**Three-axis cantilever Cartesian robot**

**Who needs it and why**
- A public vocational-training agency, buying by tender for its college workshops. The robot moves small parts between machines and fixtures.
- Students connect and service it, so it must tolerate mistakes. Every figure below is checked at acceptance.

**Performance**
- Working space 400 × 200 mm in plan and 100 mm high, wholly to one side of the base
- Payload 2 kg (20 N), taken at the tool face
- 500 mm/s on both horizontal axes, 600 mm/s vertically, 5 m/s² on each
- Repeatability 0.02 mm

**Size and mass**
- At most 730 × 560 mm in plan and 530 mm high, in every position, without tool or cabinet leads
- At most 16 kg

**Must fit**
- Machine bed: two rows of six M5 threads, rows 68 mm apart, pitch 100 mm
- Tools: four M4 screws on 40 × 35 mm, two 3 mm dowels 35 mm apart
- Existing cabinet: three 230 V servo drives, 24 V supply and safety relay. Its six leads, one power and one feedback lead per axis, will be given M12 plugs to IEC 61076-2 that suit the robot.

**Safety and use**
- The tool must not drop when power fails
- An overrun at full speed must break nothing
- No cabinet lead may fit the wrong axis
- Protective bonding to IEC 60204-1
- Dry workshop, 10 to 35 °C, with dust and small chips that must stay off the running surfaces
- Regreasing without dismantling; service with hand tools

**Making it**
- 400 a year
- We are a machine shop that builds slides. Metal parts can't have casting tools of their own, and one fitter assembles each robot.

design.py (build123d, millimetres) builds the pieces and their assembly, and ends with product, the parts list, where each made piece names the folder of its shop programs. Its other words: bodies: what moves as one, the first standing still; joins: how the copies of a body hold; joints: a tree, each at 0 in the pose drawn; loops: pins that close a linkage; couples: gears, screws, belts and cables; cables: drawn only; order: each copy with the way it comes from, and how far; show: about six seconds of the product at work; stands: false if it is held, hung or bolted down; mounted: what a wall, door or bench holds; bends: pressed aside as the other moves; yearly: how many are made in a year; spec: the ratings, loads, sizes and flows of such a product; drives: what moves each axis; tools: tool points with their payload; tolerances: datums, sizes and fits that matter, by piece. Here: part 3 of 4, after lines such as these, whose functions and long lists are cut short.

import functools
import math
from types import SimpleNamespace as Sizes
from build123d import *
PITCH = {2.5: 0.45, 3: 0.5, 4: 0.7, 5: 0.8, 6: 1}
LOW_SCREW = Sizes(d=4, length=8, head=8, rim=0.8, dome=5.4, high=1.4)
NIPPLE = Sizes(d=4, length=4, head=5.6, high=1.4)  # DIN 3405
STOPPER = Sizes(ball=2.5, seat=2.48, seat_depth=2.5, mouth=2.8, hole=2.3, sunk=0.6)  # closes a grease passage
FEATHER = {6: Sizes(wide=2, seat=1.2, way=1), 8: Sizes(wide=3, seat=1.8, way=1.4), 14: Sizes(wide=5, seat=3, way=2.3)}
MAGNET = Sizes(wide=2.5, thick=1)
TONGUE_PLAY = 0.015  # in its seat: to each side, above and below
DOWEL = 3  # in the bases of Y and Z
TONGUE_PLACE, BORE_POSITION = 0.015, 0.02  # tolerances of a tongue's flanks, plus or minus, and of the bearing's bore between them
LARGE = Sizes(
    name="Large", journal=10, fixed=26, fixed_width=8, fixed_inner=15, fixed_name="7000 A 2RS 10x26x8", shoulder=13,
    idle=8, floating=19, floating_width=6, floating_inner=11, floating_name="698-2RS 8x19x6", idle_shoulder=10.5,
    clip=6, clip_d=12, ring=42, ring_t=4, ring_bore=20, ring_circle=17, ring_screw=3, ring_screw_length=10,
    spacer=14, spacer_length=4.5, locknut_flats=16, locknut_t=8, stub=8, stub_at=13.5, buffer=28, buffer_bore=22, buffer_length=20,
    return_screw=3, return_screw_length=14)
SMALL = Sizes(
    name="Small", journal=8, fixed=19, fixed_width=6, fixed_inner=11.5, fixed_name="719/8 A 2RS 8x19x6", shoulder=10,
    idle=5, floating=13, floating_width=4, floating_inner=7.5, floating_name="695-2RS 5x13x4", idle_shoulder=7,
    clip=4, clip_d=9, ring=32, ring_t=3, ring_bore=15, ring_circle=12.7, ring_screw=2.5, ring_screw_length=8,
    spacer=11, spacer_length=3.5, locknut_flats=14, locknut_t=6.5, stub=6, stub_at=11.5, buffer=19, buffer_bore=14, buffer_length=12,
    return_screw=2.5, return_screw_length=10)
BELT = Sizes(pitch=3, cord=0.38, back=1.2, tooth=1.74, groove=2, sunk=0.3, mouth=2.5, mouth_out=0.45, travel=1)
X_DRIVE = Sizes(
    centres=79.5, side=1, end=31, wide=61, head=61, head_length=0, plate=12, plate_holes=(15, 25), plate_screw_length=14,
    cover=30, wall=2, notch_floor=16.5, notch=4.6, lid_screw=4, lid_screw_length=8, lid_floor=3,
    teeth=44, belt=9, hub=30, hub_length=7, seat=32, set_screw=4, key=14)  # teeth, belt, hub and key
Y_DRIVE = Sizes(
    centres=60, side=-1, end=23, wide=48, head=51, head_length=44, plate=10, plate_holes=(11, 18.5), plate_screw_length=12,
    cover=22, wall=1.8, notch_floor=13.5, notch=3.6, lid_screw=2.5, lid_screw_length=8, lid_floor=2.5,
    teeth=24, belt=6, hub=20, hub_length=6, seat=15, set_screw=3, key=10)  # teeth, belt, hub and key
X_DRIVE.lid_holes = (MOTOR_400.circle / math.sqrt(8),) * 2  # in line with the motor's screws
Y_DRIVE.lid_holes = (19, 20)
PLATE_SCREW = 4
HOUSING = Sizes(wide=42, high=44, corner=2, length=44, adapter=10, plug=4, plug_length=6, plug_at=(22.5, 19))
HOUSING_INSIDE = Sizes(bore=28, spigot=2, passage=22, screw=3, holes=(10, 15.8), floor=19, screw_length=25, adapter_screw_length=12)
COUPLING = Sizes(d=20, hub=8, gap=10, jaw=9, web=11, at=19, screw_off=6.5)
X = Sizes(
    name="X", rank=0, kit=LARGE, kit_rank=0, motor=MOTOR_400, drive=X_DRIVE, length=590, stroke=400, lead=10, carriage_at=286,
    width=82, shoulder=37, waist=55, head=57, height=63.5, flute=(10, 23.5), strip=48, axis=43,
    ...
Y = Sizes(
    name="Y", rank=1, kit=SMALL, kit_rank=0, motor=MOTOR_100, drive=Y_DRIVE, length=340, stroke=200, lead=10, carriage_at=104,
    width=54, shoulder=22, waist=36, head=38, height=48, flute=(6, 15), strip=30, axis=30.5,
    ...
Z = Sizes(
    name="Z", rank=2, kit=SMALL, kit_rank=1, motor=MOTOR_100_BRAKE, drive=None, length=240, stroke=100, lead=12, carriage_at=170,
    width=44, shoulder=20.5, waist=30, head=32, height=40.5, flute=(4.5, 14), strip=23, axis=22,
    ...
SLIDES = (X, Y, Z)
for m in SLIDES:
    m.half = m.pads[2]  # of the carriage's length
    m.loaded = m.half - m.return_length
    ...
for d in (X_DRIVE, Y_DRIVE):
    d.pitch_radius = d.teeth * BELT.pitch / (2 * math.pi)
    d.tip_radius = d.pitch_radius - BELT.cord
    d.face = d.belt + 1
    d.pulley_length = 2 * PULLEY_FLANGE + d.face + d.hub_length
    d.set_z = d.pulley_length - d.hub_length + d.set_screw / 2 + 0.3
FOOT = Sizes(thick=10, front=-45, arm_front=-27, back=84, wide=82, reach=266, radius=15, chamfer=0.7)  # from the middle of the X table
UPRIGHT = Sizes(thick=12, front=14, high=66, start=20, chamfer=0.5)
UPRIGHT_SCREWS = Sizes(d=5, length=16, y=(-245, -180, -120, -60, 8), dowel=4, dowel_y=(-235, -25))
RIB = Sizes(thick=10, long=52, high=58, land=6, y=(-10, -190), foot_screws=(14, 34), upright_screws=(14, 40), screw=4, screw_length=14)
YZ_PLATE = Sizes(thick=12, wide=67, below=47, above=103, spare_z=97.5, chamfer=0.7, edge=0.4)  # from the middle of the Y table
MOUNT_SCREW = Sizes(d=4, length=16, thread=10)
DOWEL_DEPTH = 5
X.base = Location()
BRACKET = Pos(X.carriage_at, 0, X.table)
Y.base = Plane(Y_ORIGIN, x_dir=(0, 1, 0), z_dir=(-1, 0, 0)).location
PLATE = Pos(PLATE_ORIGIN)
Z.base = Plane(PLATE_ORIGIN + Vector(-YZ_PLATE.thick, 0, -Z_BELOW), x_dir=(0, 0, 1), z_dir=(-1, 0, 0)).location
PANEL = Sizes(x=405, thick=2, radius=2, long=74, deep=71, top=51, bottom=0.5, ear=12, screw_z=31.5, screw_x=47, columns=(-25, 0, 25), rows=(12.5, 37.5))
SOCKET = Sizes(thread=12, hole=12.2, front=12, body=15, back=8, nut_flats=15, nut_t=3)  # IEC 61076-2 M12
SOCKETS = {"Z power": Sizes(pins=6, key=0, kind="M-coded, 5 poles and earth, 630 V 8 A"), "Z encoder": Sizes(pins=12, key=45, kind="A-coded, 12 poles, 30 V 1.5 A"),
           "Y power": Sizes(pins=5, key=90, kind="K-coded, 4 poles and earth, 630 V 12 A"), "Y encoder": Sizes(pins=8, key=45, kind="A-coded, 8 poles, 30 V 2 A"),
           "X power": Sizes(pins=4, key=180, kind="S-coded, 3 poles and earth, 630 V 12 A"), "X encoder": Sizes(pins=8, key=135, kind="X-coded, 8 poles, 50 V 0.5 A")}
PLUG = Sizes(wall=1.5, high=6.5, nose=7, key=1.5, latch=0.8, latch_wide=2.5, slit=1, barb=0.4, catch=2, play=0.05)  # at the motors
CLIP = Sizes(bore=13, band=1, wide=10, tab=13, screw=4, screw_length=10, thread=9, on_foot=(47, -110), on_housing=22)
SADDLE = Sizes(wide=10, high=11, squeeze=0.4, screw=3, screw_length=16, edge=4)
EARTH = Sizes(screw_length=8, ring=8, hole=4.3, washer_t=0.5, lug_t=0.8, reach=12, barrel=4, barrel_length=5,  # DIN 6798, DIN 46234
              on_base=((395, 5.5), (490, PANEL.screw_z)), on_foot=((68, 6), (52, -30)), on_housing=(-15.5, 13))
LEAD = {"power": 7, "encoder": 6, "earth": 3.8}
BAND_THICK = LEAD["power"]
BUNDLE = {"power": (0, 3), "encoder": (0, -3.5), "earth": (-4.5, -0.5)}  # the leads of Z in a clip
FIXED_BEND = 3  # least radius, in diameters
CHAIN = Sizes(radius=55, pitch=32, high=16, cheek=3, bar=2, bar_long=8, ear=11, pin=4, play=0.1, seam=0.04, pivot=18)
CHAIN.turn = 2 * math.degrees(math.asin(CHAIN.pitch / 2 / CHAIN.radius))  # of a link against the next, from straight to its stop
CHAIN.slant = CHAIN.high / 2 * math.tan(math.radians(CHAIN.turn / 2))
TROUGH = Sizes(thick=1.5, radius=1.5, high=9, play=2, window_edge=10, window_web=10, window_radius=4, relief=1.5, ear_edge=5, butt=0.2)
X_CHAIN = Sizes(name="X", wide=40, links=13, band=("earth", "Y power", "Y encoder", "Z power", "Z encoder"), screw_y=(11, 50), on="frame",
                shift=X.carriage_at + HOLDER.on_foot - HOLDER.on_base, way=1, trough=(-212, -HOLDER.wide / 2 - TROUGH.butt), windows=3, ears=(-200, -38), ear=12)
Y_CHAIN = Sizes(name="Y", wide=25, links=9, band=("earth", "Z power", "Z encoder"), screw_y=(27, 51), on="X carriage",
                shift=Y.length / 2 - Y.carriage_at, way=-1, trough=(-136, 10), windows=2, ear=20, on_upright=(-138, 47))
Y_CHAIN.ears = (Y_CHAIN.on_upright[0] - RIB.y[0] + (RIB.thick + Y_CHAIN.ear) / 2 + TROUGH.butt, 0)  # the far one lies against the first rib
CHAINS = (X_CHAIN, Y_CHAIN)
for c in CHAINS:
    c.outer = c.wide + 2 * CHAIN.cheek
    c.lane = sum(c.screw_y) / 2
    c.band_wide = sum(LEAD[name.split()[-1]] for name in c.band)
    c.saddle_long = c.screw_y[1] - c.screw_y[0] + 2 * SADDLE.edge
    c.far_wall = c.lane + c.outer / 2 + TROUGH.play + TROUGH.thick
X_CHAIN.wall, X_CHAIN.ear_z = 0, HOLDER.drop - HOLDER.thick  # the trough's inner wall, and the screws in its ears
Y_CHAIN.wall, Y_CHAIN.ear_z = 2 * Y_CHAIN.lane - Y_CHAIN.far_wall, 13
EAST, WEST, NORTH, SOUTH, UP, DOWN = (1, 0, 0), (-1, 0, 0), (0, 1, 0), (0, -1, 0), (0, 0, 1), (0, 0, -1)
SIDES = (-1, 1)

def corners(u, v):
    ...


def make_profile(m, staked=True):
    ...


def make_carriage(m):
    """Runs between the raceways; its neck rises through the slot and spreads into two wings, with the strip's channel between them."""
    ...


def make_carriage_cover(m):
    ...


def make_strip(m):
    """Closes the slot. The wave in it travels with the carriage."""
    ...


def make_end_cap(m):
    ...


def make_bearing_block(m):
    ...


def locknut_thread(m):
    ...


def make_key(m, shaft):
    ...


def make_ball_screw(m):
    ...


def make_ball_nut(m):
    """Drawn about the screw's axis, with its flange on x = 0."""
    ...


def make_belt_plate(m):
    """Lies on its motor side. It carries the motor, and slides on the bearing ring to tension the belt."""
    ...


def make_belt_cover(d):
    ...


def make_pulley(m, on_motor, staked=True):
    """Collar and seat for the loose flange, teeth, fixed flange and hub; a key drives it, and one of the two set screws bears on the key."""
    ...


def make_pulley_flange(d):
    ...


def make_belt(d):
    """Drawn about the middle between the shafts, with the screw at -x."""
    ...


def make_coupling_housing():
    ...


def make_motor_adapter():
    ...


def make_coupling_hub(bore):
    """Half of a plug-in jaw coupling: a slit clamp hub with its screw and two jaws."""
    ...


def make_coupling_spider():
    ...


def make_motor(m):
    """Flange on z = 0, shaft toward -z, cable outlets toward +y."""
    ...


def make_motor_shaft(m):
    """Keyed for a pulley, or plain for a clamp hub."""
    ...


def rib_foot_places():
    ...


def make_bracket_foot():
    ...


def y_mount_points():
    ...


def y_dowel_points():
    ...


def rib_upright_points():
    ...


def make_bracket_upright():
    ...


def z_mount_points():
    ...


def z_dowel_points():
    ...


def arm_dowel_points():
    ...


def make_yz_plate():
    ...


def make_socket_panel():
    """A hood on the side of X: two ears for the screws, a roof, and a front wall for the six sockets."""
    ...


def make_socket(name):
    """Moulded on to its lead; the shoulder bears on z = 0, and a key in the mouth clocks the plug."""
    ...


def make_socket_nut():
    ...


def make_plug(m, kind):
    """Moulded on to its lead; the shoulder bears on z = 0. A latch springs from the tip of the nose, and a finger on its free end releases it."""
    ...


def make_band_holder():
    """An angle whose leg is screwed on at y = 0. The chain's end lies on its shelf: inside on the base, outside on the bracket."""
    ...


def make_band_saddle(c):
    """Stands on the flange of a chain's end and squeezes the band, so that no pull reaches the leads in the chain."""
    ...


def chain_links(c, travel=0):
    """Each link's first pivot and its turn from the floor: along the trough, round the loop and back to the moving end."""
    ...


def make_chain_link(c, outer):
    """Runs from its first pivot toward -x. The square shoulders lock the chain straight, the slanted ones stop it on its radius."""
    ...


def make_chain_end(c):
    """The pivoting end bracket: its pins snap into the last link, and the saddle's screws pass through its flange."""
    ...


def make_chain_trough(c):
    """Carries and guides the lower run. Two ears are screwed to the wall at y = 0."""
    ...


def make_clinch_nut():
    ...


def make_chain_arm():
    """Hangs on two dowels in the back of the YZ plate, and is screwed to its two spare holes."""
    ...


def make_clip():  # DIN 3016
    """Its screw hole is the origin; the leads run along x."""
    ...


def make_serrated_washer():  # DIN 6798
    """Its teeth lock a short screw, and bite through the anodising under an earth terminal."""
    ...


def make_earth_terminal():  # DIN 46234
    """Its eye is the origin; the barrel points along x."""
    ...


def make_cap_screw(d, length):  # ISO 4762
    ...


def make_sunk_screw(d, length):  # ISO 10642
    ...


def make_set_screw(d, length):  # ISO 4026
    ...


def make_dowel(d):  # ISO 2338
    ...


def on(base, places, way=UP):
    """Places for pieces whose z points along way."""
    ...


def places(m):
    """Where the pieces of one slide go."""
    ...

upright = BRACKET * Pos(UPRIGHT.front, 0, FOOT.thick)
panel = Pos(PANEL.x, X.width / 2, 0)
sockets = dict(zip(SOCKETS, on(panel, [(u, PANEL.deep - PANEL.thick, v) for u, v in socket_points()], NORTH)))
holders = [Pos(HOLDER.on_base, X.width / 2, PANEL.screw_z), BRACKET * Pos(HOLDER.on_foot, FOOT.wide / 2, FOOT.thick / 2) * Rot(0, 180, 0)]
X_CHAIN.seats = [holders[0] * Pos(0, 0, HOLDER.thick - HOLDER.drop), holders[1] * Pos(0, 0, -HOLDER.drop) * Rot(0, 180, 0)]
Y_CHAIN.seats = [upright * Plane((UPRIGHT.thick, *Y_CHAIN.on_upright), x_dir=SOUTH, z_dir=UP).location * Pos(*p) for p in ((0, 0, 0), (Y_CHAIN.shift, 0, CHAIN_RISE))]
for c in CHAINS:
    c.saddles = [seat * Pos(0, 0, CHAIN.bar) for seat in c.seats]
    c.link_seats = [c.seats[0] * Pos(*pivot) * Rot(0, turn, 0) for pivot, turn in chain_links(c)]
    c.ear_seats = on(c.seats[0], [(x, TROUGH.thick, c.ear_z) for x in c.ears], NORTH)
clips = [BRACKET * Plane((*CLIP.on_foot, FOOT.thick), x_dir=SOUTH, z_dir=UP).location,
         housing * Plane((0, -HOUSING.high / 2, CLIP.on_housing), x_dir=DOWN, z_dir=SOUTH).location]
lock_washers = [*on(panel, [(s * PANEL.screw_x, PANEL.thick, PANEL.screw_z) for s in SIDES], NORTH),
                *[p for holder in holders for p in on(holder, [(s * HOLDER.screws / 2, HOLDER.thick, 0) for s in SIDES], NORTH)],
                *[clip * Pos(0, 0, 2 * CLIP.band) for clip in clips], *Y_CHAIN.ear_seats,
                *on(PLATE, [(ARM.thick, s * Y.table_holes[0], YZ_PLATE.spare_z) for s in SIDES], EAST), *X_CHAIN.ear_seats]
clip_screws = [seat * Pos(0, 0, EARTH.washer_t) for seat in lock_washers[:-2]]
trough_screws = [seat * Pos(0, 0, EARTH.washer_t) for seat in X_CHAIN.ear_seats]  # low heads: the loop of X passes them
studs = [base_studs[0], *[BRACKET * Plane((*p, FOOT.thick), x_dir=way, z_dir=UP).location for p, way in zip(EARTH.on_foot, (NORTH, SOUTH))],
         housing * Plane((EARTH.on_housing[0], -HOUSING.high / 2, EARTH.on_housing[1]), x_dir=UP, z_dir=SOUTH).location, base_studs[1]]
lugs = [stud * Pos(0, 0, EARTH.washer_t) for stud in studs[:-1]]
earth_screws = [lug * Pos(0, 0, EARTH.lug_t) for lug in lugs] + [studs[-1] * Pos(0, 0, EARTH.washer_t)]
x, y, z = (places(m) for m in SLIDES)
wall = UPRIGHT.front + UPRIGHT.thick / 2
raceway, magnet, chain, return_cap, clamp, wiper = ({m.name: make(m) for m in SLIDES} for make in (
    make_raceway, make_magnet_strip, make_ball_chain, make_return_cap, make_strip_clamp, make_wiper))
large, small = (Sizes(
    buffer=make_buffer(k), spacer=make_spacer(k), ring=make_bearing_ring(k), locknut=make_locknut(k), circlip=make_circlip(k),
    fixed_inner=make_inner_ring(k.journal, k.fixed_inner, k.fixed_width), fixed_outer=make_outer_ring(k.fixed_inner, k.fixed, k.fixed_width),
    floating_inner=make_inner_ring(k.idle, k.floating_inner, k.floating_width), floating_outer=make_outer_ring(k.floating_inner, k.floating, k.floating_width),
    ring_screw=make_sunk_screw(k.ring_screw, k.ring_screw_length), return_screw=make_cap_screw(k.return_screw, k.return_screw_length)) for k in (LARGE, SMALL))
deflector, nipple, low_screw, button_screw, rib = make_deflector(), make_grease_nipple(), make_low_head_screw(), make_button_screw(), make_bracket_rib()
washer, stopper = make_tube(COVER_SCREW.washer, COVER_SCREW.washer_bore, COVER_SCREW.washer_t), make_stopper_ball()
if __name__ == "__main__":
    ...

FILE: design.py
    x_flange, y_flange = make_pulley_flange(X_DRIVE), make_pulley_flange(Y_DRIVE)
    holder, clip = make_band_holder(), make_clip()
    x_chain, y_chain = (Sizes(inner=make_chain_link(c, False), outer=make_chain_link(c, True), end=make_chain_end(c), saddle=make_band_saddle(c)) for c in CHAINS)
    socket_nut, serrated_washer, earth_terminal = make_socket_nut(), make_serrated_washer(), make_earth_terminal()

    assembly = Compound(children=[
        X.base * make_profile(X),  # X profile-1
        X.base * make_end_cap(X),  # X end cap-1
        x.block * make_bearing_block(X),  # X bearing block-1
        x.carriage * make_carriage(X),  # X carriage-1
        x.carriage * make_carriage_cover(X),  # X carriage cover-1
        x.strip * make_strip(X),  # X strip-1
        x.screw * make_ball_screw(X),  # X ball screw-1
        x.nut * make_ball_nut(X),  # X ball nut-1
        *[p * raceway["X"] for p in x.raceways],  # X raceway
        *[p * magnet["X"] for p in x.magnets],  # X magnet strip
        *[p * chain["X"] for p in x.chains],  # X ball chain
        *[p * return_cap["X"] for p in x.returns],  # X return cap
        *[p * clamp["X"] for p in x.clamps],  # X strip clamp
        *[p * wiper["X"] for p in x.wipers],  # X wiper
        *[p * make_cap_screw(X.end_screw, X.end_screw_length) for p in x.end_screws],  # X end screw
        *[p * make_cap_screw(X.nut_screw, X.nut_screw_length) for p in x.nut_screws],  # X nut screw
        x.motor * make_motor(X),  # X motor-1
        x.shaft * make_motor_shaft(X),  # X motor shaft-1
        *[p * make_cap_screw(X.motor.screw, X.motor.screw_length) for p in x.motor_screws],  # X motor screw
        x.face * make_belt_plate(X),  # X belt plate-1
        x.lid * make_belt_cover(X_DRIVE),  # X belt cover-1
        x.keys[0] * make_key(X, X.kit.stub),  # X screw key-1
        x.keys[1] * make_key(X, X.motor.shaft),  # X motor key-1
        x.pulleys[0] * make_pulley(X, False),  # X screw pulley-1
        x.pulleys[1] * make_pulley(X, True),  # X motor pulley-1
        *[p * x_flange for p in x.pulleys],  # X pulley flange
        x.belt * make_belt(X_DRIVE),  # X belt-1
        *[p * make_set_screw(X_DRIVE.set_screw, X_DRIVE.set_screw + 1) for p in x.set_screws],  # X set screw
        *[p * make_cap_screw(PLATE_SCREW, X_DRIVE.plate_screw_length) for p in x.plate_screws],  # X plate screw
        *[p * make_cap_screw(X_DRIVE.lid_screw, X_DRIVE.lid_screw_length) for p in x.lid_screws],  # X belt cover screw

        Y.base * make_profile(Y),  # Y profile-1
        Y.base * make_end_cap(Y),  # Y end cap-1
        y.block * make_bearing_block(Y),  # Y bearing block-1
        y.carriage * make_carriage(Y),  # Y carriage-1
        y.carriage * make_carriage_cover(Y),  # Y carriage cover-1
        y.strip * make_strip(Y),  # Y strip-1
        y.screw * make_ball_screw(Y),  # Y ball screw-1
        y.nut * make_ball_nut(Y),  # Y ball nut-1
        *[p * raceway["Y"] for p in y.raceways],  # Y raceway
        *[p * magnet["Y"] for p in y.magnets],  # Y magnet strip
        *[p * chain["Y"] for p in y.chains],  # Y ball chain
        *[p * return_cap["Y"] for p in y.returns],  # Y return cap
        *[p * clamp["Y"] for p in y.clamps],  # Y strip clamp
        *[p * wiper["Y"] for p in y.wipers],  # Y wiper
        *[p * make_cap_screw(Y.end_screw, Y.end_screw_length) for p in y.end_screws],  # Y end screw
        *[p * make_cap_screw(Y.nut_screw, Y.nut_screw_length) for p in y.nut_screws],  # Y nut screw
        y.motor * make_motor(Y),  # Y motor-1
        y.shaft * make_motor_shaft(Y),  # Y motor shaft-1
        *[p * make_cap_screw(Y.motor.screw, Y.motor.screw_length) for p in y.motor_screws],  # Y motor screw
        y.face * make_belt_plate(Y),  # Y belt plate-1
        y.lid * make_belt_cover(Y_DRIVE),  # Y belt cover-1
        y.keys[0] * make_key(Y, Y.kit.stub),  # Y screw key-1
        y.keys[1] * make_key(Y, Y.motor.shaft),  # Y motor key-1
        y.pulleys[0] * make_pulley(Y, False),  # Y screw pulley-1
        y.pulleys[1] * make_pulley(Y, True),  # Y motor pulley-1
        *[p * y_flange for p in y.pulleys],  # Y pulley flange
        y.belt * make_belt(Y_DRIVE),  # Y belt-1
        *[p * make_set_screw(Y_DRIVE.set_screw, Y_DRIVE.set_screw + 1) for p in y.set_screws],  # Y set screw
        *[p * make_cap_screw(PLATE_SCREW, Y_DRIVE.plate_screw_length) for p in y.plate_screws],  # Y plate screw
        *[p * make_cap_screw(Y_DRIVE.lid_screw, Y_DRIVE.lid_screw_length) for p in y.lid_screws],  # Y belt cover screw

        Z.base * make_profile(Z),  # Z profile-1
        Z.base * make_end_cap(Z),  # Z end cap-1
        z.block * make_bearing_block(Z),  # Z bearing block-1
        z.carriage * make_carriage(Z),  # Z carriage-1
        z.carriage * make_carriage_cover(Z),  # Z carriage cover-1
        z.strip * make_strip(Z),  # Z strip-1
        z.screw * make_ball_screw(Z),  # Z ball screw-1
        z.nut * make_ball_nut(Z),  # Z ball nut-1
        *[p * raceway["Z"] for p in z.raceways],  # Z raceway
        *[p * magnet["Z"] for p in z.magnets],  # Z magnet strip
        *[p * chain["Z"] for p in z.chains],  # Z ball chain
        *[p * return_cap["Z"] for p in z.returns],  # Z return cap
        *[p * clamp["Z"] for p in z.clamps],  # Z strip clamp
        *[p * wiper["Z"] for p in z.wipers],  # Z wiper
        *[p * make_cap_screw(Z.end_screw, Z.end_screw_length) for p in z.end_screws],  # Z end screw
        *[p * make_cap_screw(Z.nut_screw, Z.nut_screw_length) for p in z.nut_screws],  # Z nut screw
        z.motor * make_motor(Z),  # Z motor-1
        z.shaft * make_motor_shaft(Z),  # Z motor shaft-1
        *[p * make_cap_screw(Z.motor.screw, Z.motor.screw_length) for p in z.motor_screws],  # Z motor screw
        z.face * make_coupling_housing(),  # Coupling housing-1
        z.adapter * make_motor_adapter(),  # Motor adapter-1
        z.screw_hub * make_coupling_hub(Z.kit.stub),  # Screw hub-1
        z.spider * make_coupling_spider(),  # Coupling spider-1
        z.motor_hub * make_coupling_hub(Z.motor.shaft),  # Motor hub-1
        *[p * make_sunk_screw(HOUSING.plug, HOUSING.plug_length) for p in z.plug_screws],  # Plug screw
        *[p * make_cap_screw(HOUSING_INSIDE.screw, HOUSING_INSIDE.screw_length) for p in z.housing_screws],  # Housing screw
        *[p * make_cap_screw(HOUSING_INSIDE.screw, HOUSING_INSIDE.adapter_screw_length) for p in z.adapter_screws],  # Adapter screw

        *[p * large.buffer for p in x.buffers],  # Large buffer
        *[p * large.fixed_inner for p in x.fixed],  # Large fixed bearing inner
        *[p * large.fixed_outer for p in x.fixed],  # Large fixed bearing outer
        x.floating * large.floating_inner,  # Large floating bearing inner-1
        x.floating * large.floating_outer,  # Large floating bearing outer-1
        x.circlip * large.circlip,  # Large circlip-1
        x.ring * large.spacer,  # Large spacer-1
        x.locknut * large.locknut,  # Large locknut-1
        x.ring * large.ring,  # Large bearing ring-1
        *[p * large.ring_screw for p in x.ring_screws],  # Large ring screw
        *[p * large.return_screw for p in x.return_screws],  # Large return screw
        *[p * small.buffer for p in y.buffers + z.buffers],  # Small buffer
        *[p * small.fixed_inner for p in y.fixed + z.fixed],  # Small fixed bearing inner
        *[p * small.fixed_outer for p in y.fixed + z.fixed],  # Small fixed bearing outer
        *[at.floating * small.floating_inner for at in (y, z)],  # Small floating bearing inner
        *[at.floating * small.floating_outer for at in (y, z)],  # Small floating bearing outer
        *[at.circlip * small.circlip for at in (y, z)],  # Small circlip
        *[at.ring * small.spacer for at in (y, z)],  # Small spacer
        *[at.locknut * small.locknut for at in (y, z)],  # Small locknut
        *[at.ring * small.ring for at in (y, z)],  # Small bearing ring
        *[p * small.ring_screw for p in y.ring_screws + z.ring_screws],  # Small ring screw
        *[p * small.return_screw for p in y.return_screws + z.return_screws],  # Small return screw
        *[p * deflector for at in (x, y, z) for p in at.deflectors],  # Deflector
        *[p * nipple for at in (x, y, z) for p in at.nipples],  # Grease nipple
        *[p * stopper for at in (x, y, z) for p in at.stoppers],  # Stopper ball
        *[p * low_screw for at in (x, y, z) for p in at.low_screws],  # Low-head screw
        *[p * washer for at in (x, y, z) for p in at.washers],  # Cover washer
        *[p * button_screw for at in (x, y, z) for p in at.cover_screws],  # Cover screw

        BRACKET * make_bracket_foot(),  # Bracket foot-1
        upright * make_bracket_upright(),  # Bracket upright-1
        *[upright * Pos(UPRIGHT.thick, v, 0) * rib for v in RIB.y],  # Bracket rib
        *[p * make_cap_screw(X.table_screw, 20) for p in on(BRACKET, [(*q, FOOT.thick) for q in corners(*X.table_holes)])],  # Foot screw
        *[p * make_dowel(X.table_dowel) for p in on(BRACKET, [(0, s * X.table_holes[1], -DOWEL_DEPTH) for s in SIDES])],  # Foot dowel
        *[p * make_cap_screw(UPRIGHT_SCREWS.d, UPRIGHT_SCREWS.length) for p in on(BRACKET, [(wall, v, UPRIGHT_SCREWS.d + 0.5) for v in UPRIGHT_SCREWS.y], DOWN)],  # Upright screw
        *[p * make_dowel(UPRIGHT_SCREWS.dowel) for p in on(BRACKET, [(wall, v, FOOT.thick - DOWEL_DEPTH) for v in UPRIGHT_SCREWS.dowel_y])],  # Upright dowel
        *[p * make_cap_screw(RIB.screw, RIB.screw_length) for p in on(BRACKET, [(*q, RIB.screw + 0.5) for q in rib_foot_places()], DOWN)],  # Rib screw
        *[p * make_cap_screw(RIB.screw, RIB.screw_length) for p in on(upright, [(RIB.screw + 2.5, *q) for q in rib_upright_points()], WEST)],  # Rib screw
        *[p * make_cap_screw(MOUNT_SCREW.d, MOUNT_SCREW.length) for p in on(upright, [(UPRIGHT.thick - MOUNT_SCREW.d - 0.5, *q) for q in y_mount_points()], EAST)],  # Mounting screw
        *[p * make_dowel(DOWEL) for p in on(upright, [(-DOWEL_DEPTH, *q) for q in y_dowel_points()], EAST)],  # Base dowel
        PLATE * make_yz_plate(),  # YZ plate-1
        *[p * make_cap_screw(Y.table_screw, 12) for p in on(PLATE, [(Y.table_screw + 0.5 - YZ_PLATE.thick, *q) for q in corners(*Y.table_holes)], WEST)],  # YZ plate screw
        *[p * make_dowel(Y.table_dowel) for p in on(PLATE, [(-DOWEL_DEPTH, 0, s * Y.table_holes[1]) for s in SIDES], EAST)],  # YZ plate dowel
        *[p * make_cap_screw(MOUNT_SCREW.d, MOUNT_SCREW.length) for p in on(PLATE, [(-MOUNT_SCREW.d - 0.5, *q) for q in z_mount_points()], EAST)],  # Mounting screw
        *[p * make_dowel(DOWEL) for p in on(PLATE, [(-YZ_PLATE.thick - DOWEL_DEPTH, *q) for q in z_dowel_points()], EAST)],  # Base dowel
        *[p * make_dowel(DOWEL) for p in on(PLATE, [(-DOWEL_DEPTH, *q) for q in arm_dowel_points()], EAST)],  # Base dowel

        panel * make_socket_panel(),  # Socket panel-1
        sockets["X power"] * make_socket("X power"),  # X power socket-1
        sockets["X encoder"] * make_socket("X encoder"),  # X encoder socket-1
        sockets["Y power"] * make_socket("Y power"),  # Y power socket-1
        sockets["Y encoder"] * make_socket("Y encoder"),  # Y encoder socket-1
        sockets["Z power"] * make_socket("Z power"),  # Z power socket-1
        sockets["Z encoder"] * make_socket("Z encoder"),  # Z encoder socket-1
        *[p * Pos(0, 0, PANEL.thick) * socket_nut for p in sockets.values()],  # Socket nut
        x.plugs["power"] * make_plug(X, "power"),  # X power plug-1
        x.plugs["encoder"] * make_plug(X, "encoder"),  # X encoder plug-1
        y.plugs["power"] * make_plug(Y, "power"),  # Y power plug-1
        y.plugs["encoder"] * make_plug(Y, "encoder"),  # Y encoder plug-1
        z.plugs["power"] * make_plug(Z, "power"),  # Z power plug-1
        z.plugs["encoder"] * make_plug(Z, "encoder"),  # Z encoder plug-1
        *[p * holder for p in holders],  # Band holder
        X_CHAIN.seats[0] * make_chain_trough(X_CHAIN),  # X chain trough-1
        Y_CHAIN.seats[0] * make_chain_trough(Y_CHAIN),  # Y chain trough-1
        *[p * make_clinch_nut() for p in on(Y_CHAIN.seats[0], [(0, v, -TROUGH.thick) for v in Y_CHAIN.screw_y], DOWN)],  # Clinch nut
        PLATE * make_chain_arm(),  # Chain arm-1
        *[p * x_chain.inner for p in X_CHAIN.link_seats[::2]],  # X inner link
        *[p * x_chain.outer for p in X_CHAIN.link_seats[1::2]],  # X outer link
        *[p * Pos(0, X_CHAIN.lane, 0) * x_chain.end for p in X_CHAIN.seats],  # X chain end
        *[p * y_chain.inner for p in Y_CHAIN.link_seats[::2]],  # Y inner link
        *[p * y_chain.outer for p in Y_CHAIN.link_seats[1::2]],  # Y outer link
        *[p * Pos(0, Y_CHAIN.lane, 0) * y_chain.end for p in Y_CHAIN.seats],  # Y chain end
        *[p * x_chain.saddle for p in X_CHAIN.saddles],  # Band saddle
        *[p * y_chain.saddle for p in Y_CHAIN.saddles],  # Narrow saddle
        *[p * Pos(0, v, SADDLE.high) * make_cap_screw(SADDLE.screw, SADDLE.screw_length) for c in CHAINS for p in c.saddles for v in c.screw_y],  # Saddle screw
        *[p * low_screw for p in trough_screws],  # Low-head screw
        *[p * clip for p in clips],  # Wide clip
        *[p * serrated_washer for p in lock_washers],  # Lock washer
        *[p * make_cap_screw(CLIP.screw, CLIP.screw_length) for p in clip_screws],  # Clip screw
        *[p * serrated_washer for p in studs],  # Earth washer
        *[p * earth_terminal for p in lugs],  # Earth terminal
        *[p * make_cap_screw(CLIP.screw, EARTH.screw_length) for p in earth_screws],  # Earth screw
    ])


# ================================================================ product
OWN = {"raceway": 2, "magnet strip": 2, "ball chain": 2, "return cap": 2, "strip clamp": 2, "wiper": 2, "end screw": 8, "nut screw": 4,
       "motor screw": 4, "pulley flange": 2, "set screw": 4, "plate screw": 4, "belt cover screw": 4}
KIT = {"buffer": 2, "fixed bearing inner": 2, "fixed bearing outer": 2, "floating bearing inner": 1, "floating bearing outer": 1, "circlip": 1,
       "spacer": 1, "locknut": 1, "bearing ring": 1, "ring screw": 4, "return screw": 4}
COMMON = {"Deflector": [2 * len(m.deflector_y) for m in SLIDES], "Grease nipple": [2] * 3, "Stopper ball": [4] * 3, "Low-head screw": [8] * 3, "Cover washer": [4] * 3, "Cover screw": [4] * 3}


def numbered(piece, count, after=0):
    return [f"{piece}-{after + k + 1}" for k in range(count)]


def copies(m, *pieces):
    """The names of these pieces' copies in one slide."""
    names = []
    for piece in pieces:
        if piece in COMMON:
            names += numbered(piece, COMMON[piece][m.rank], sum(COMMON[piece][:m.rank]))
        elif piece in KIT:
            names += numbered(f"{m.kit.name} {piece}", KIT[piece], KIT[piece] * m.kit_rank)
        else:
            names += numbered(f"{m.name} {piece}", OWN.get(piece, 1))
    return names


def one(m, piece):
    return copies(m, piece)[0]


def point(m, *place):
    return [round(v, 3) for v in (m.base * Pos(*place)).position]


def heading(m, way):
    return [round(a - b, 3) for a, b in zip(point(m, *way), point(m, 0, 0, 0))]


ALUMINIUM, BRIGHT, ZINC, BLACK, DARK = "aluminium 6061-T6", "aluminium", "zinc steel", "#232326 anodised aluminium", "#3b3b40 anodised aluminium"


def made(name, material, finish, **more):
    return {name: {"folder": name.lower().replace(" ", "_"), "material": material, "finish": finish, **more}}


def bought(name, what, **more):
    return {name: {"bought": what, **more}}


def cap_screw(name, d, length):
    return bought(name, f"ISO4762 M{d}x{length}", finish=ZINC)


def male(d, pitch, start, end):
    return [{"male": True, "d": d, "pitch": pitch, "from": [0, 0, start], "to": [0, 0, end]}]


def female(*sizes):
    return [{**thread, "male": False} for thread in male(*sizes)]


def slide_pieces(m):
    n, d, motor = m.name, m.drive, m.motor
    screw = f"ball screw {m.screw}x{m.lead} with preloaded flanged nut, ends machined, {m.stroke} stroke"
    servo, grams = {"X": ("AC servo motor 230 V 400 W 1.3 Nm with absolute encoder", 1090),
                    "Y": ("AC servo motor 230 V 100 W 0.32 Nm with absolute encoder", 440),
                    "Z": ("AC servo motor 230 V 100 W 0.32 Nm with 24 V brake and absolute encoder", 640)}[n]
    servo += f", plug sockets keyed for {n}"
    pieces = {
        **made(f"{n} profile", "aluminium 6063-T6", BRIGHT, set=True), **made(f"{n} end cap", ALUMINIUM, BLACK), **made(f"{n} bearing block", ALUMINIUM, BLACK),
        **made(f"{n} raceway", "bearing steel 100Cr6", "steel"), **made(f"{n} carriage", "bearing steel 100Cr6", "steel"),
        **made(f"{n} return cap", "acetal (POM)", "red plastic"), **made(f"{n} carriage cover", "ABS", "#1e1e21 plastic"),
        **made(f"{n} strip", "stainless spring steel 301", "stainless steel", flexible=True),  # hard-rolled, and so magnetic
        **made(f"{n} strip clamp", "stainless steel 304", "stainless steel"), **made(f"{n} wiper", "rubber NBR", "black rubber"),
        **bought(f"{n} magnet strip", f"flexible ferrite magnet strip {MAGNET.wide}x{MAGNET.thick}x{m.length - 2}", material="rubber", finish="dark brown plastic"),  # ferrite powder bonded in rubber
        **bought(f"{n} ball chain", f"ball chain, open-ended, {m.ball} mm balls in oversize grades of 0.002, picked for 0.004 preload, for slide size {m.width}", material="bearing steel 100Cr6", finish="chrome"),
        **bought(f"{n} ball screw", screw, material="steel C45", finish="steel", threads=male(m.kit.journal, 1, *locknut_thread(m)[::-1])),
        **bought(f"{n} ball nut", screw, material="alloy steel 42CrMo4", finish="steel"),
        **bought(f"{n} motor", servo, grams=grams, material=ALUMINIUM, finish="#161618 paint"),
        **bought(f"{n} motor shaft", servo, material="steel C45", finish="steel"),
        **cap_screw(f"{n} end screw", m.end_screw, m.end_screw_length), **cap_screw(f"{n} nut screw", m.nut_screw, m.nut_screw_length),
        **cap_screw(f"{n} motor screw", motor.screw, motor.screw_length)}
    if d:
        pieces |= {
            **made(f"{n} belt plate", ALUMINIUM, DARK), **made(f"{n} belt cover", "ABS", "#3b3b40 plastic"),
            **made(f"{n} screw pulley", ALUMINIUM, BRIGHT, set=True), **made(f"{n} motor pulley", ALUMINIUM, BRIGHT, set=True), **made(f"{n} pulley flange", ALUMINIUM, BRIGHT),
            **bought(f"{n} belt", f"toothed belt HTD {d.teeth * BELT.pitch + 2 * d.centres:g}-3M-{d.belt}", material="rubber CR", finish="black rubber"),
            **{f"{n} {shaft} key": {"bought": f"parallel key A {FEATHER[bore].wide}x{FEATHER[bore].wide}x{d.key}", "material": "steel C45", "finish": "steel"}
               for shaft, bore in (("screw", m.kit.stub), ("motor", motor.shaft))},
            **bought(f"{n} set screw", f"ISO4026 M{d.set_screw}x{d.set_screw + 1}"), **cap_screw(f"{n} plate screw", PLATE_SCREW, d.plate_screw_length),
            **cap_screw(f"{n} belt cover screw", d.lid_screw, d.lid_screw_length)}
    return pieces


def kit_pieces(kit):
    n, floating = kit.name, f"deep-groove ball bearing {kit.floating_name}"
    fixed = f"angular contact ball bearing {kit.fixed_name}, one of a matched pair, back to back, light preload"
    return {
        **made(f"{n} buffer", "TPU", "black rubber"), **made(f"{n} spacer", "free-cutting steel 11SMnPb30", "blackened steel"),
        **made(f"{n} bearing ring", "free-cutting steel 11SMnPb30", "blackened steel"),
        **{f"{n} fixed bearing {ring}": {"bought": fixed, "material": "bearing steel 100Cr6", "finish": "steel"} for ring in ("inner", "outer")},
        **{f"{n} floating bearing {ring}": {"bought": floating, "material": "bearing steel 100Cr6", "finish": "steel"} for ring in ("inner", "outer")},
        **bought(f"{n} circlip", f"DIN6799 {kit.clip}"),
        **bought(f"{n} locknut", f"square bearing locknut M{kit.journal}x1 with set screw", material="steel C45", finish="blackened steel", threads=female(kit.journal, 1, kit.locknut_t, 0)),
        **bought(f"{n} ring screw", f"ISO10642 M{kit.ring_screw}x{kit.ring_screw_length}"), **cap_screw(f"{n} return screw", kit.return_screw, kit.return_screw_length)}


CLIP_SCREWS, LOCK_WASHERS, SADDLE_SCREWS = numbered("Clip screw", len(clip_screws)), numbered("Lock washer", len(lock_washers)), numbered("Saddle screw", 8)
TROUGH_SCREWS, CLINCH_NUTS = numbered("Low-head screw", len(trough_screws), sum(COMMON["Low-head screw"])), numbered("Clinch nut", 2)


def chain_pieces(c):
    chain = (f"energy chain with end brackets, {CHAIN.high - 2 * CHAIN.bar} x {c.wide} inside, {CHAIN.high} x {c.outer} outside, "
             f"bend radius {CHAIN.radius}, {c.links} links of pitch {CHAIN.pitch}, bars snap open")
    return {**made(f"{c.name} chain trough", "aluminium 5052-H32", BRIGHT),
            **{f"{c.name} {part}": {"bought": chain, "material": "PA6", "finish": "black plastic"} for part in ("inner link", "outer link", "chain end")}}


def link_bodies(c):
    """From the fixed end on, inner and outer links in turn."""
    return {f"{c.name} link {k + 1}": [f"{c.name} {'outer' if k % 2 else 'inner'} link-{k // 2 + 1}"] for k in range(c.links)}


def hinge_angles(c, travel=0):
    turns = [turn for _, turn in chain_links(c, travel)]
    return {f"{c.name} chain {k + 1}": turn - before for k, (before, turn) in enumerate(zip([0, *turns], turns))}


def chain_pin(seat):
    return {"at": [round(v, 3) for v in seat.position], "axis": [round(v) for v in Plane(seat).y_dir]}


def chain_joints(c):
    bodies = [c.on, *link_bodies(c)]
    return [{"name": name, "type": "hinge", "on": before, "moves": link, **chain_pin(seat), "range": [round(-angle, 2), round(CHAIN.turn - angle, 2)], "limp": True}
            for (name, angle), before, link, seat in zip(hinge_angles(c).items(), bodies, bodies[1:], c.link_seats)]


def chain_loop(c):
    return {"between": [list(link_bodies(c))[-1], f"{c.name} carriage"], **chain_pin(c.link_seats[-1] * Pos(-CHAIN.pitch, 0, 0))}


def chain_order(c, out, saddle, screws):
    """The chain comes snapped together, and is lowered into its trough."""
    chain = numbered(f"{c.name} chain end", 2) + [name for names in link_bodies(c).values() for name in names]
    lifts = (([f"@chain of {c.name}"], TROUGH.high), (numbered(saddle, 2), BAND_THICK), (screws, SADDLE.screw_length))
    return [{"group": f"chain of {c.name}", "steps": [step(chain)]},
            *[{"put": names, "path": [[0, 0, lift + 2], [v * c.far_wall for v in out]]} for names, lift in lifts]]


def show_moves(stations, tick=0.05):
    moves, drawn = [], hinge_angles(X_CHAIN) | hinge_angles(Y_CHAIN)
    for (*start, _), (*end, seconds) in zip([(0, 0, 0, 0), *stations], stations):
        count = round(seconds / tick)
        for k in range(1, count + 1):
            share = (1 - math.cos(math.pi * k / count)) / 2
            move = {m.name: a + (b - a) * share for m, a, b in zip(SLIDES, start, end)}
            move |= {name: angle - drawn[name] for c in CHAINS for name, angle in hinge_angles(c, move[c.name]).items()}
            moves.append({"move": {name: round(value, 4) for name, value in move.items()}, "seconds": tick, "steady": True})
    return moves


def earth_copies(k):
    return [f"Earth {piece}-{k}" for piece in ("washer", "terminal", "screw") if piece != "terminal" or k <= len(lugs)]


def housing_copies(m):
    """What stands still in a slide. The belt runs, and the wave in the strip travels"""
    names = copies(m, "profile", "end cap", "bearing block", "raceway", "magnet strip", "strip", "strip clamp", "end screw", "Low-head screw", "buffer",
                   "fixed bearing outer", "floating bearing outer", "bearing ring", "ring screw", "motor", "motor screw", "power plug", "encoder plug")
    if m.drive:
        return names + copies(m, "belt plate", "plate screw", "belt", "belt cover", "belt cover screw")
    return names + ["Coupling housing-1", "Motor adapter-1", *numbered("Plug screw", 2), *numbered("Housing screw", 4), *numbered("Adapter screw", 4),
                    "Wide clip-2", LOCK_WASHERS[7], CLIP_SCREWS[7], *earth_copies(4)]


def carriage_copies(m):  # the ball chains also circulate in the carriage
    return copies(m, "carriage", "ball chain", "return cap", "return screw", "ball nut", "nut screw", "Deflector", "Grease nipple", "Stopper ball",
                  "carriage cover", "wiper", "Cover washer", "Cover screw")


def pulley_copies(m, k):
    return [one(m, ("screw pulley", "motor pulley")[k]), copies(m, "pulley flange")[k], *copies(m, "set screw")[2 * k:2 * k + 2], one(m, ("screw key", "motor key")[k])]

def screw_copies(m):
    names = copies(m, "ball screw", "fixed bearing inner", "floating bearing inner", "circlip", "spacer", "locknut")
    return names + (pulley_copies(m, 0) if m.drive else ["Screw hub-1", "Coupling spider-1", "Motor hub-1", one(m, "motor shaft")])


def tongue_tolerances(m, tongue_x, bore_x):
    """An end cap or a bearing block seats on the profile's end; the flanks of its tongue centre the bearing's bore."""
    bore, flanks = [bore_x, 0, m.axis], [[tongue_x, s * round(m.tongue_seat - TONGUE_PLAY, 3), m.axis] for s in SIDES]
    return {"general": "ISO 2768-mK", "datums": [[0, m.end_y, sum(m.end_z) / 2], bore, flanks[1]],
            "features": [{"at": bore, "size": "H7", "position": BORE_POSITION, "ra": 0.8}, *[{"at": flank, "place": TONGUE_PLACE} for flank in flanks]]}


def slide_joins(m):
    profile, screw = one(m, "profile"), one(m, "ball screw")
    joins = [[profile, name, "stake"] for name in copies(m, "raceway")] + [[name, profile, "glue"] for name in copies(m, "magnet strip")]
    joins += [[name, holder, "glue"] for name, holder in zip(copies(m, "buffer"), copies(m, "end cap", "bearing block"))]
    joins += [[name, one(m, "carriage"), "press"] for name in copies(m, "Stopper ball")] + [[name, one(m, "carriage cover"), "glue"] for name in copies(m, "wiper")]
    joins += [[name, screw, "press"] for name in copies(m, "fixed bearing inner", "floating bearing inner")]  # journals k5, drawn at their nominal size
    joins += [[one(m, "circlip"), screw, "snap"]] + [[name, one(m, "motor"), "snap"] for name in copies(m, "power plug", "encoder plug")]
    if m.drive:
        return joins + [[*pulley_copies(m, k)[:2], "stake"] for k in (0, 1)]
    return joins + [["Screw hub-1", screw, "clamp"], ["Motor hub-1", one(m, "motor shaft"), "clamp"]]


def stroke(m):
    return [m.margin - m.carriage_at, m.length - m.margin - m.carriage_at]


def slide_joints(m, base):
    n, way = m.name, heading(m, EAST)
    joints = [{"name": n, "type": "slide", "on": base, "moves": f"{n} carriage", "at": point(m, m.carriage_at, 0, m.axis), "axis": way, "range": stroke(m)},
              {"name": f"{n} screw", "type": "hinge", "on": base, "moves": f"{n} screw", "at": point(m, m.face, 0, m.axis), "axis": way}]
    if m is Z:  # the motor's spring-applied brake
        joints[1]["holds_by"] = copies(m, "motor", "motor shaft")
    if m.drive:
        joints.append({"name": f"{n} rotor", "type": "hinge", "on": base, "moves": f"{n} rotor", "at": point(m, m.face, m.drive.side * m.drive.centres, m.axis), "axis": way})
    return joints


def slide_couples(m):
    n = m.name
    couples = [{"follows": f"{n} screw", "drive": n, "ratio": -360 / m.lead, "between": copies(m, "ball screw", "ball nut"), "unit": True}]
    if m.drive:
        couples.append({"follows": f"{n} rotor", "drive": f"{n} screw", "between": copies(m, "motor pulley", "screw pulley"), "belt": one(m, "belt")})
    return couples


def slide_drive(m, rated, peak):
    """Thrust from the motor's torque at 90% efficiency; speed at 3,000 rpm."""
    thrust = 0.9 * 2 * math.pi * 1000 / m.lead
    return {"joint": m.name, "by": copies(m, "motor", "motor shaft"), "rated": round(rated * thrust), "peak": round(peak * thrust), "speed": 50 * m.lead, "brake": m is Z}


def step(names, way=None, travel=30):
    return {"put": list(names), **({"from": list(way), "travel": travel} if way else {})}


def slide_order(m):
    """The steps that build one slide."""
    def put(names, way=None, travel=30):
        return step(copies(m, names) if isinstance(names, str) else names, way and heading(m, way), travel)

    def group(name, *steps):
        return {"group": f"{m.name} {name}", "steps": list(steps)}

    def aside(name, way, travel):
        return put([f"@{m.name} {name}"], way, travel)

    returns, ends, low, stoppers = (copies(m, piece) for piece in ("return screw", "end screw", "Low-head screw", "Stopper ball"))
    raceways = [{"put": [name], "path": [heading(m, (0, -s * m.ball_y, 0)), heading(m, (0, 0, m.height))]} for name, s in zip(copies(m, "raceway"), SIDES)]
    steps = [
        put("profile"), *raceways,  # staked, and then ground in the profile
        put("magnet strip", UP, 10),
        group("runner", put("carriage"), {"put": copies(m, "ball chain"), "in_place": "threaded"}, put("return cap", DOWN, 10),
              put(returns[:2], WEST), put(returns[2:], EAST), put("Deflector", UP, 15), put(stoppers[:2], UP, 15), put(stoppers[2:], DOWN, 15),
              put(copies(m, "Grease nipple")[:1], SOUTH, 10), put(copies(m, "Grease nipple")[1:], NORTH, 10),
              put(copies(m, "ball screw", "ball nut"), EAST, m.carriage_at + m.half), put("nut screw", EAST, m.length - m.carriage_at),
              put(copies(m, "floating bearing inner", "floating bearing outer"), WEST, 15), put("circlip", SOUTH, 15)),
        aside("runner", EAST, m.length),
        group("block", put("bearing block"), put(copies(m, "buffer")[1:], WEST, 10)), aside("block", EAST, 90), put(ends[4:], EAST),
        *[put(pair, EAST, 55) for pair in zip(copies(m, "fixed bearing inner"), copies(m, "fixed bearing outer"))],
        put("bearing ring", EAST, 40), put("ring screw", EAST), put("spacer", EAST, 40), put("locknut", EAST, 40),
        group("cap", put("end cap"), put(copies(m, "buffer")[:1], EAST, 10)), aside("cap", WEST, 60), put(ends[:4], WEST),
        put(low[:2], SOUTH, 15), put(low[2:4], NORTH, 15), put("strip", UP), put("strip clamp", UP), put(low[4:], UP),
        group("cover", put("carriage cover"), put("wiper", DOWN, 10)), aside("cover", UP, 30),
        put("Cover washer", UP), put("Cover screw", UP)]
    motor_screws = [{"put": [name], "path": [heading(m, ((-1 if m.drive else 1) * (m.motor.screw_length + 1), 0, 0)), list((p * Pos(u, v, 0)).position - p.position)]}
                    for name, p, (u, v) in zip(copies(m, "motor screw"), [places(m).motor] * 4, corners(8, 8))]
    if not m.drive:
        return steps + [
            put(["Screw hub-1"], EAST, 15), put(["Coupling spider-1"], EAST, 15),
            put(["Coupling housing-1"], EAST, 50), put(numbered("Housing screw", 4), EAST, 55), put(["Motor adapter-1"], EAST), put(numbered("Adapter screw", 4), EAST),
            group("servo", put(copies(m, "motor", "motor shaft")), put(["Motor hub-1"], WEST)), aside("servo", EAST, 45), *motor_screws,
            put(["Plug screw-1"], SOUTH, 15), put(["Plug screw-2"], NORTH, 15)]
    pulleys = [pulley_copies(m, k) for k in (0, 1)]
    return steps + [
        group("servo", put("belt plate"), put(copies(m, "motor", "motor shaft"), WEST, 35), *motor_screws), aside("servo", EAST, 45), put("plate screw", EAST),
        *[s for k, names in enumerate(pulleys) for s in (put(names[4:], NORTH, 8), group(f"pulley {k + 1}", put(names[:1]), put(names[1:2], WEST, 10)),
                                                         aside(f"pulley {k + 1}", EAST, 30), put(names[2:3], NORTH, 12), put(names[3:4], UP, 12))],
        {"put": copies(m, "belt"), "in_place": "wound"},  # endless: it is laid round both pulleys, and the three go on the shafts together
        put("belt cover", EAST, 35), put("belt cover screw", EAST)]


RIB_SCREWS, MOUNTING_SCREWS, BASE_DOWELS = numbered("Rib screw", 8), numbered("Mounting screw", 10), numbered("Base dowel", 6)
BRACKET_COPIES = ["Bracket foot-1", "Bracket upright-1", *numbered("Bracket rib", 2), *numbered("Foot screw", 4), *numbered("Foot dowel", 2),
                  *numbered("Upright screw", 5), *numbered("Upright dowel", 2), *RIB_SCREWS, *MOUNTING_SCREWS[:6], *BASE_DOWELS[:2],
                  "Band holder-2", "X chain end-2", "Band saddle-2", "Y chain trough-1", *CLINCH_NUTS, "Y chain end-1", "Narrow saddle-1", *SADDLE_SCREWS[2:6],
                  "Wide clip-1", *LOCK_WASHERS[4:7], *CLIP_SCREWS[4:7], *LOCK_WASHERS[8:10], *CLIP_SCREWS[8:10], *earth_copies(2), *earth_copies(3)]
PLATE_COPIES = ["YZ plate-1", *numbered("YZ plate screw", 4), *numbered("YZ plate dowel", 2), *MOUNTING_SCREWS[6:], *BASE_DOWELS[2:],
                "Chain arm-1", *LOCK_WASHERS[10:12], *CLIP_SCREWS[10:], "Y chain end-2", "Narrow saddle-2", *SADDLE_SCREWS[6:]]
DOWEL_SEATS = {"X carriage-1": numbered("Foot dowel", 2), "Bracket foot-1": numbered("Upright dowel", 2), "Bracket upright-1": BASE_DOWELS[:2],
               "Y carriage-1": numbered("YZ plate dowel", 2), "YZ plate-1": BASE_DOWELS[2:]}


def passes(body, place, way):
    return [body, [round(v, 2) for v in place], [round(v, 3) for v in way]]


def route(radius, corners, body):
    """A lead runs straight from corner to corner, and round each on the radius."""
    corners = [Vector(corner) for corner in corners]
    ways = [(b - a).normalized() for a, b in zip(corners, corners[1:])]
    points = [(corners[0], ways[0])]
    for corner, before, after in zip(corners[1:], ways, ways[1:]):
        reach = radius * math.tan(math.radians(before.get_angle(after)) / 2)
        points += [(corner - before * reach, before), (corner + after * reach, after)]
    points.append((corners[-1], ways[-1]))
    points = points[:1] + [b for a, b in zip(points, points[1:]) if (b[0] - a[0]).length > 1]
    return [passes(body, place, way) for place, way in points]


def size_of(name):
    return LEAD[name.split()[-1]]


def laid(name, body, *corners):
    """A run that doesn't move."""
    return route(FIXED_BEND * size_of(name), corners, body)


def at_socket(name):
    return (sockets[name] * Pos(0, 0, -SOCKET.back)).position


def at_plug(m, kind):
    """The last corner of a lead, and its end in the motor's plug."""
    plug = places(m).plugs[kind]
    return [(plug * Pos(0, 0, PLUG.high + out)).position for out in (FIXED_BEND * LEAD[kind], 0)]


def at_lug(k):
    """The end of an earth wire in its terminal, and the nearest corner."""
    return [(lugs[k] * Pos(EARTH.reach + out, 0, EARTH.barrel / 2)).position for out in (0, FIXED_BEND * LEAD["earth"] + 2)]


def in_saddle(c, k, name, side):
    """Where a lead leaves a chain's fixed (0) or moving (1) saddle: toward the chain (-1) or away from it (1)."""
    lane = c.lane + (size_of(name) - c.band_wide) / 2 + sum(size_of(other) for other in c.band[:c.band.index(name)])
    return (c.saddles[k] * Pos(side * SADDLE.wide / 2, lane, BAND_THICK / 2)).position


def in_chain(c, name):
    """From saddle to saddle, a lead passes between the bars of every link."""
    fixed, moving, way = in_saddle(c, 0, name, -1), in_saddle(c, 1, name, -1), Plane(c.seats[0]).x_dir
    middle = Pos(-CHAIN.pitch / 2, (c.seats[0].inverse() * Pos(fixed)).position.Y - c.lane, 0)
    links = [passes(body, (seat * middle).position, -Plane(seat).x_dir) for body, seat in zip(link_bodies(c), c.link_seats)]
    return [passes(c.on, fixed, -way), *links, passes(f"{c.name} carriage", moving, way)]


def in_clip(k, kind, side):
    """Where a lead of Z enters (-1) or leaves (1) a clip: southward through the first, upward through the second."""
    (u, v), eye = BUNDLE[kind], (clips[k] * Pos(0, CLIP.tab, CLIP.bore / 2 + CLIP.band)).position
    return eye + (Vector(u, v, side * CLIP.wide / 2) if k else Vector(u, -side * CLIP.wide / 2, v))


def x_lead(kind):
    """From the right column of sockets, along the bed, under the motor and up into its plug."""
    start, (corner, end) = at_socket(f"X {kind}"), at_plug(X, kind)
    y = X.width / 2 + (17 if kind == "power" else 27)
    return laid(kind, "frame", start, (start.X, y, start.Z), (PANEL.x + PANEL.long, y, corner.Z), (corner.X, y, corner.Z), corner, end)


def x_loop(name):
    """Through the saddle on the base and the chain of X to the saddle on the bracket."""
    entry = in_saddle(X_CHAIN, 0, name, 1)
    start = at_lug(0) if name == "earth" else [at_socket(name), (at_socket(name).X, entry.Y, at_socket(name).Z)]
    return laid(name, "frame", *start, entry + Vector(SADDLE.wide, 0, 0), entry) + in_chain(X_CHAIN, name)


def off_band(name):
    """Out of the bracket's saddle, to the corner where a lead turns south; the leads keep their distance round it."""
    start, first = in_saddle(X_CHAIN, 1, name, 1), in_saddle(X_CHAIN, 1, X_CHAIN.band[1], 1)
    return start, start + Vector(FIXED_BEND * LEAD["power"] + start.Y - first.Y, 0, 0)


def y_lead(kind):
    """Over the toe of the first rib, under the trough of Y, up behind the bracket and into its plug."""
    name, (corner, end) = f"Y {kind}", at_plug(Y, kind)
    start, turn = off_band(name)
    return x_loop(name) + laid(name, "X carriage", start, turn, (turn.X, corner.Y + 42, turn.Z), (corner.X, corner.Y, turn.Z), corner, end)


def y_loop(name):
    """From the clip on the foot, up round the end of the trough, through the chain of Y, and across to the clip on the coupling housing."""
    kind, reach = name.split()[-1], Vector(0, -FIXED_BEND * LEAD["power"], 0)
    start, entry, leave, end = in_clip(0, kind, 1), in_saddle(Y_CHAIN, 0, name, 1), in_saddle(Y_CHAIN, 1, name, 1), in_clip(1, kind, -1)
    turn = leave + reach + Vector(0, in_saddle(Y_CHAIN, 1, Y_CHAIN.band[0], 1).X - leave.X, 0)
    under = [(end.X + 40, turn.Y, turn.Z), (end.X, end.Y, turn.Z)] if kind == "earth" else [(end.X, end.Y, turn.Z + 25)]
    return (laid(name, "X carriage", start, start - Vector(0, CLIP.wide / 2, 0), Vector(entry.X, entry.Y, start.Z) + reach, entry + reach, entry)
            + in_chain(Y_CHAIN, name) + laid(name, "Y carriage", leave, turn, *under, end))


def z_lead(kind):
    """Round the first rib and along the foot; through the chain of Y; up the back of the motor and into its plug."""
    name, (corner, end), entry, last = f"Z {kind}", at_plug(Z, kind), in_clip(0, kind, -1), in_clip(1, kind, 1)
    start, turn = off_band(name)
    return (x_loop(name) + laid(name, "X carriage", start, turn, (turn.X, entry.Y + 70, entry.Z), entry + Vector(0, 15, 0), entry) + y_loop(name)
            + laid(name, "Y carriage", last, (last.X, last.Y, corner.Z - 60), corner - Vector(0, 0, 28), corner, end))


def base_earth():
    """From the X profile, through the chain of X, to the bracket."""
    start, (end, corner) = in_saddle(X_CHAIN, 1, "earth", 1), at_lug(1)
    return x_loop("earth") + laid("earth", "X carriage", start, (corner.X, start.Y, start.Z), corner, end)


def z_earth():
    """From the bracket, through the chain of Y, to the coupling housing."""
    entry, last, (end, corner) = in_clip(0, "earth", -1), in_clip(1, "earth", 1), at_lug(3)
    return (laid("earth", "X carriage", *at_lug(2), entry + Vector(0, 25, 0), entry) + y_loop("earth")
            + laid("earth", "Y carriage", last, (last.X, last.Y, corner.Z), corner, end))


PICK, PLACE = zip(stroke(X), stroke(Y))

product = {
    "name": "Three-axis cantilever Cartesian robot",
    "yearly": 400,
    "pieces": {
        **slide_pieces(X), **slide_pieces(Y), **slide_pieces(Z), **kit_pieces(LARGE), **kit_pieces(SMALL),
        **made("Deflector", "acetal (POM)", "white plastic"), **made("Coupling housing", ALUMINIUM, "#2e2e32 anodised aluminium"),
        **made("Motor adapter", ALUMINIUM, "#2e2e32 anodised aluminium"), **made("Bracket foot", ALUMINIUM, BRIGHT), **made("Bracket upright", ALUMINIUM, BRIGHT),
        **made("Bracket rib", ALUMINIUM, BRIGHT), **made("YZ plate", ALUMINIUM, BRIGHT), **made("Socket panel", "aluminium 5052-H32", BRIGHT),
        **made("Band holder", "aluminium 5052-H32", BRIGHT), **made("Band saddle", "acetal (POM)", "black plastic"), **made("Narrow saddle", "acetal (POM)", "black plastic"),
        **chain_pieces(X_CHAIN), **chain_pieces(Y_CHAIN), **made("Chain arm", "aluminium 5052-H32", BRIGHT), **bought("Clinch nut", f"CLINCH M{SADDLE.screw}"),
        **{f"{name} socket": {"bought": f"M12 panel socket with moulded lead, {coding.kind}", "material": "PA6", "finish": "black plastic",
                              "threads": male(SOCKET.thread, 1, SOCKET.front, 0)} for name, coding in SOCKETS.items()},
        **{f"{m.name} {kind} plug": {"bought": f"latching motor plug on its lead, keyed for {m.name}, {rating}", "material": "PA6", "finish": "black plastic"}
           for m in SLIDES for kind, rating in (("power", "3 poles and earth, 250 V 8 A"), ("encoder", "10 poles, 30 V 1 A"))},
        **bought("Socket nut", "panel nut M12x1", material="brass C360", finish="chrome", threads=female(SOCKET.thread, 1, SOCKET.nut_t, 0)),
        **bought("Wide clip", f"rubber-lined P-clip DIN 3016 {CLIP.bore} mm", material="steel DC01", finish=ZINC), **cap_screw("Saddle screw", SADDLE.screw, SADDLE.screw_length),
        **cap_screw("Clip screw", CLIP.screw, CLIP.screw_length), **cap_screw("Earth screw", CLIP.screw, EARTH.screw_length),
        **{name: {"bought": "serrated lock washer DIN 6798 A 4.3", "material": "spring steel", "finish": ZINC} for name in ("Lock washer", "Earth washer")},
        **bought("Earth terminal", "ring terminal DIN 46234 4-2.5", material="copper", finish="chrome"),
        **{name: {"bought": f"clamp hub of a jaw coupling {COUPLING.d}, bore {bore}", "material": ALUMINIUM, "finish": BRIGHT}
           for name, bore in (("Screw hub", Z.kit.stub), ("Motor hub", Z.motor.shaft))},
        **bought("Coupling spider", f"backlash-free spider of a jaw coupling {COUPLING.d}, 98 Shore A, 5 Nm", material="TPU", finish="red plastic"),
        **bought("Grease nipple", "funnel grease nipple DIN 3405 M4", material="free-cutting steel 11SMnPb30", finish=ZINC, threads=male(NIPPLE.d, PITCH[NIPPLE.d], 0, -NIPPLE.length)),
        **bought("Low-head screw", "low-head cross-recess screw M4x8", material="bolt steel 23MnB4", finish=ZINC, threads=male(LOW_SCREW.d, PITCH[LOW_SCREW.d], 0, -LOW_SCREW.length)),
        **bought("Cover washer", "ISO7089 M3", finish=ZINC), **bought("Cover screw", "ISO7380 M3x6", finish=ZINC), **bought("Stopper ball", f"BALL {STOPPER.ball}"),
        **bought("Plug screw", f"ISO10642 M{HOUSING.plug}x{HOUSING.plug_length}", finish=ZINC),
        **cap_screw("Housing screw", HOUSING_INSIDE.screw, HOUSING_INSIDE.screw_length), **cap_screw("Adapter screw", HOUSING_INSIDE.screw, HOUSING_INSIDE.adapter_screw_length),
        **cap_screw("Foot screw", X.table_screw, 20), **cap_screw("Upright screw", UPRIGHT_SCREWS.d, UPRIGHT_SCREWS.length), **cap_screw("Rib screw", RIB.screw, RIB.screw_length),
        **cap_screw("Mounting screw", MOUNT_SCREW.d, MOUNT_SCREW.length), **cap_screw("YZ plate screw", Y.table_screw, 12),
        **{name: {"bought": f"ISO2338 {d}x{2 * DOWEL_DEPTH}"} for name, d in (
            ("Foot dowel", X.table_dowel), ("Upright dowel", UPRIGHT_SCREWS.dowel), ("YZ plate dowel", Y.table_dowel), ("Base dowel", DOWEL))}},
    "bodies": {
        "frame": housing_copies(X), "X screw": screw_copies(X), "X rotor": [one(X, "motor shaft"), *pulley_copies(X, 1)],
        "X carriage": carriage_copies(X) + BRACKET_COPIES + housing_copies(Y), "Y screw": screw_copies(Y), "Y rotor": [one(Y, "motor shaft"), *pulley_copies(Y, 1)],
        "Y carriage": carriage_copies(Y) + PLATE_COPIES + housing_copies(Z), "Z screw": screw_copies(Z), "Z carriage": carriage_copies(Z),
        **link_bodies(X_CHAIN), **link_bodies(Y_CHAIN)},
    # The dowels are m6 in H7: a light drive fit between two blind holes, drawn at its nominal size
    # In the upright, the YZ plate and the profiles of Y and Z, one dowel of the pair enters a slot.
    # Every screw and set screw but those of covers, plugs, cable fittings and earth terminals goes in with medium threadlocker.
    "joins": [join for m in SLIDES for join in slide_joins(m)] + [[dowel, seat, "press"] for seat, dowels in DOWEL_SEATS.items() for dowel in dowels]
    + [[nut, "Y chain trough-1", "press"] for nut in CLINCH_NUTS],
    "joints": slide_joints(X, "frame") + slide_joints(Y, "X carriage") + slide_joints(Z, "Y carriage") + chain_joints(X_CHAIN) + chain_joints(Y_CHAIN),
    "loops": [chain_loop(c) for c in CHAINS],
    "couples": [couple for m in SLIDES for couple in slide_couples(m)],
    "drives": [slide_drive(X, 1.3, 3.8), slide_drive(Y, 0.32, 0.95), slide_drive(Z, 0.32, 0.95)],
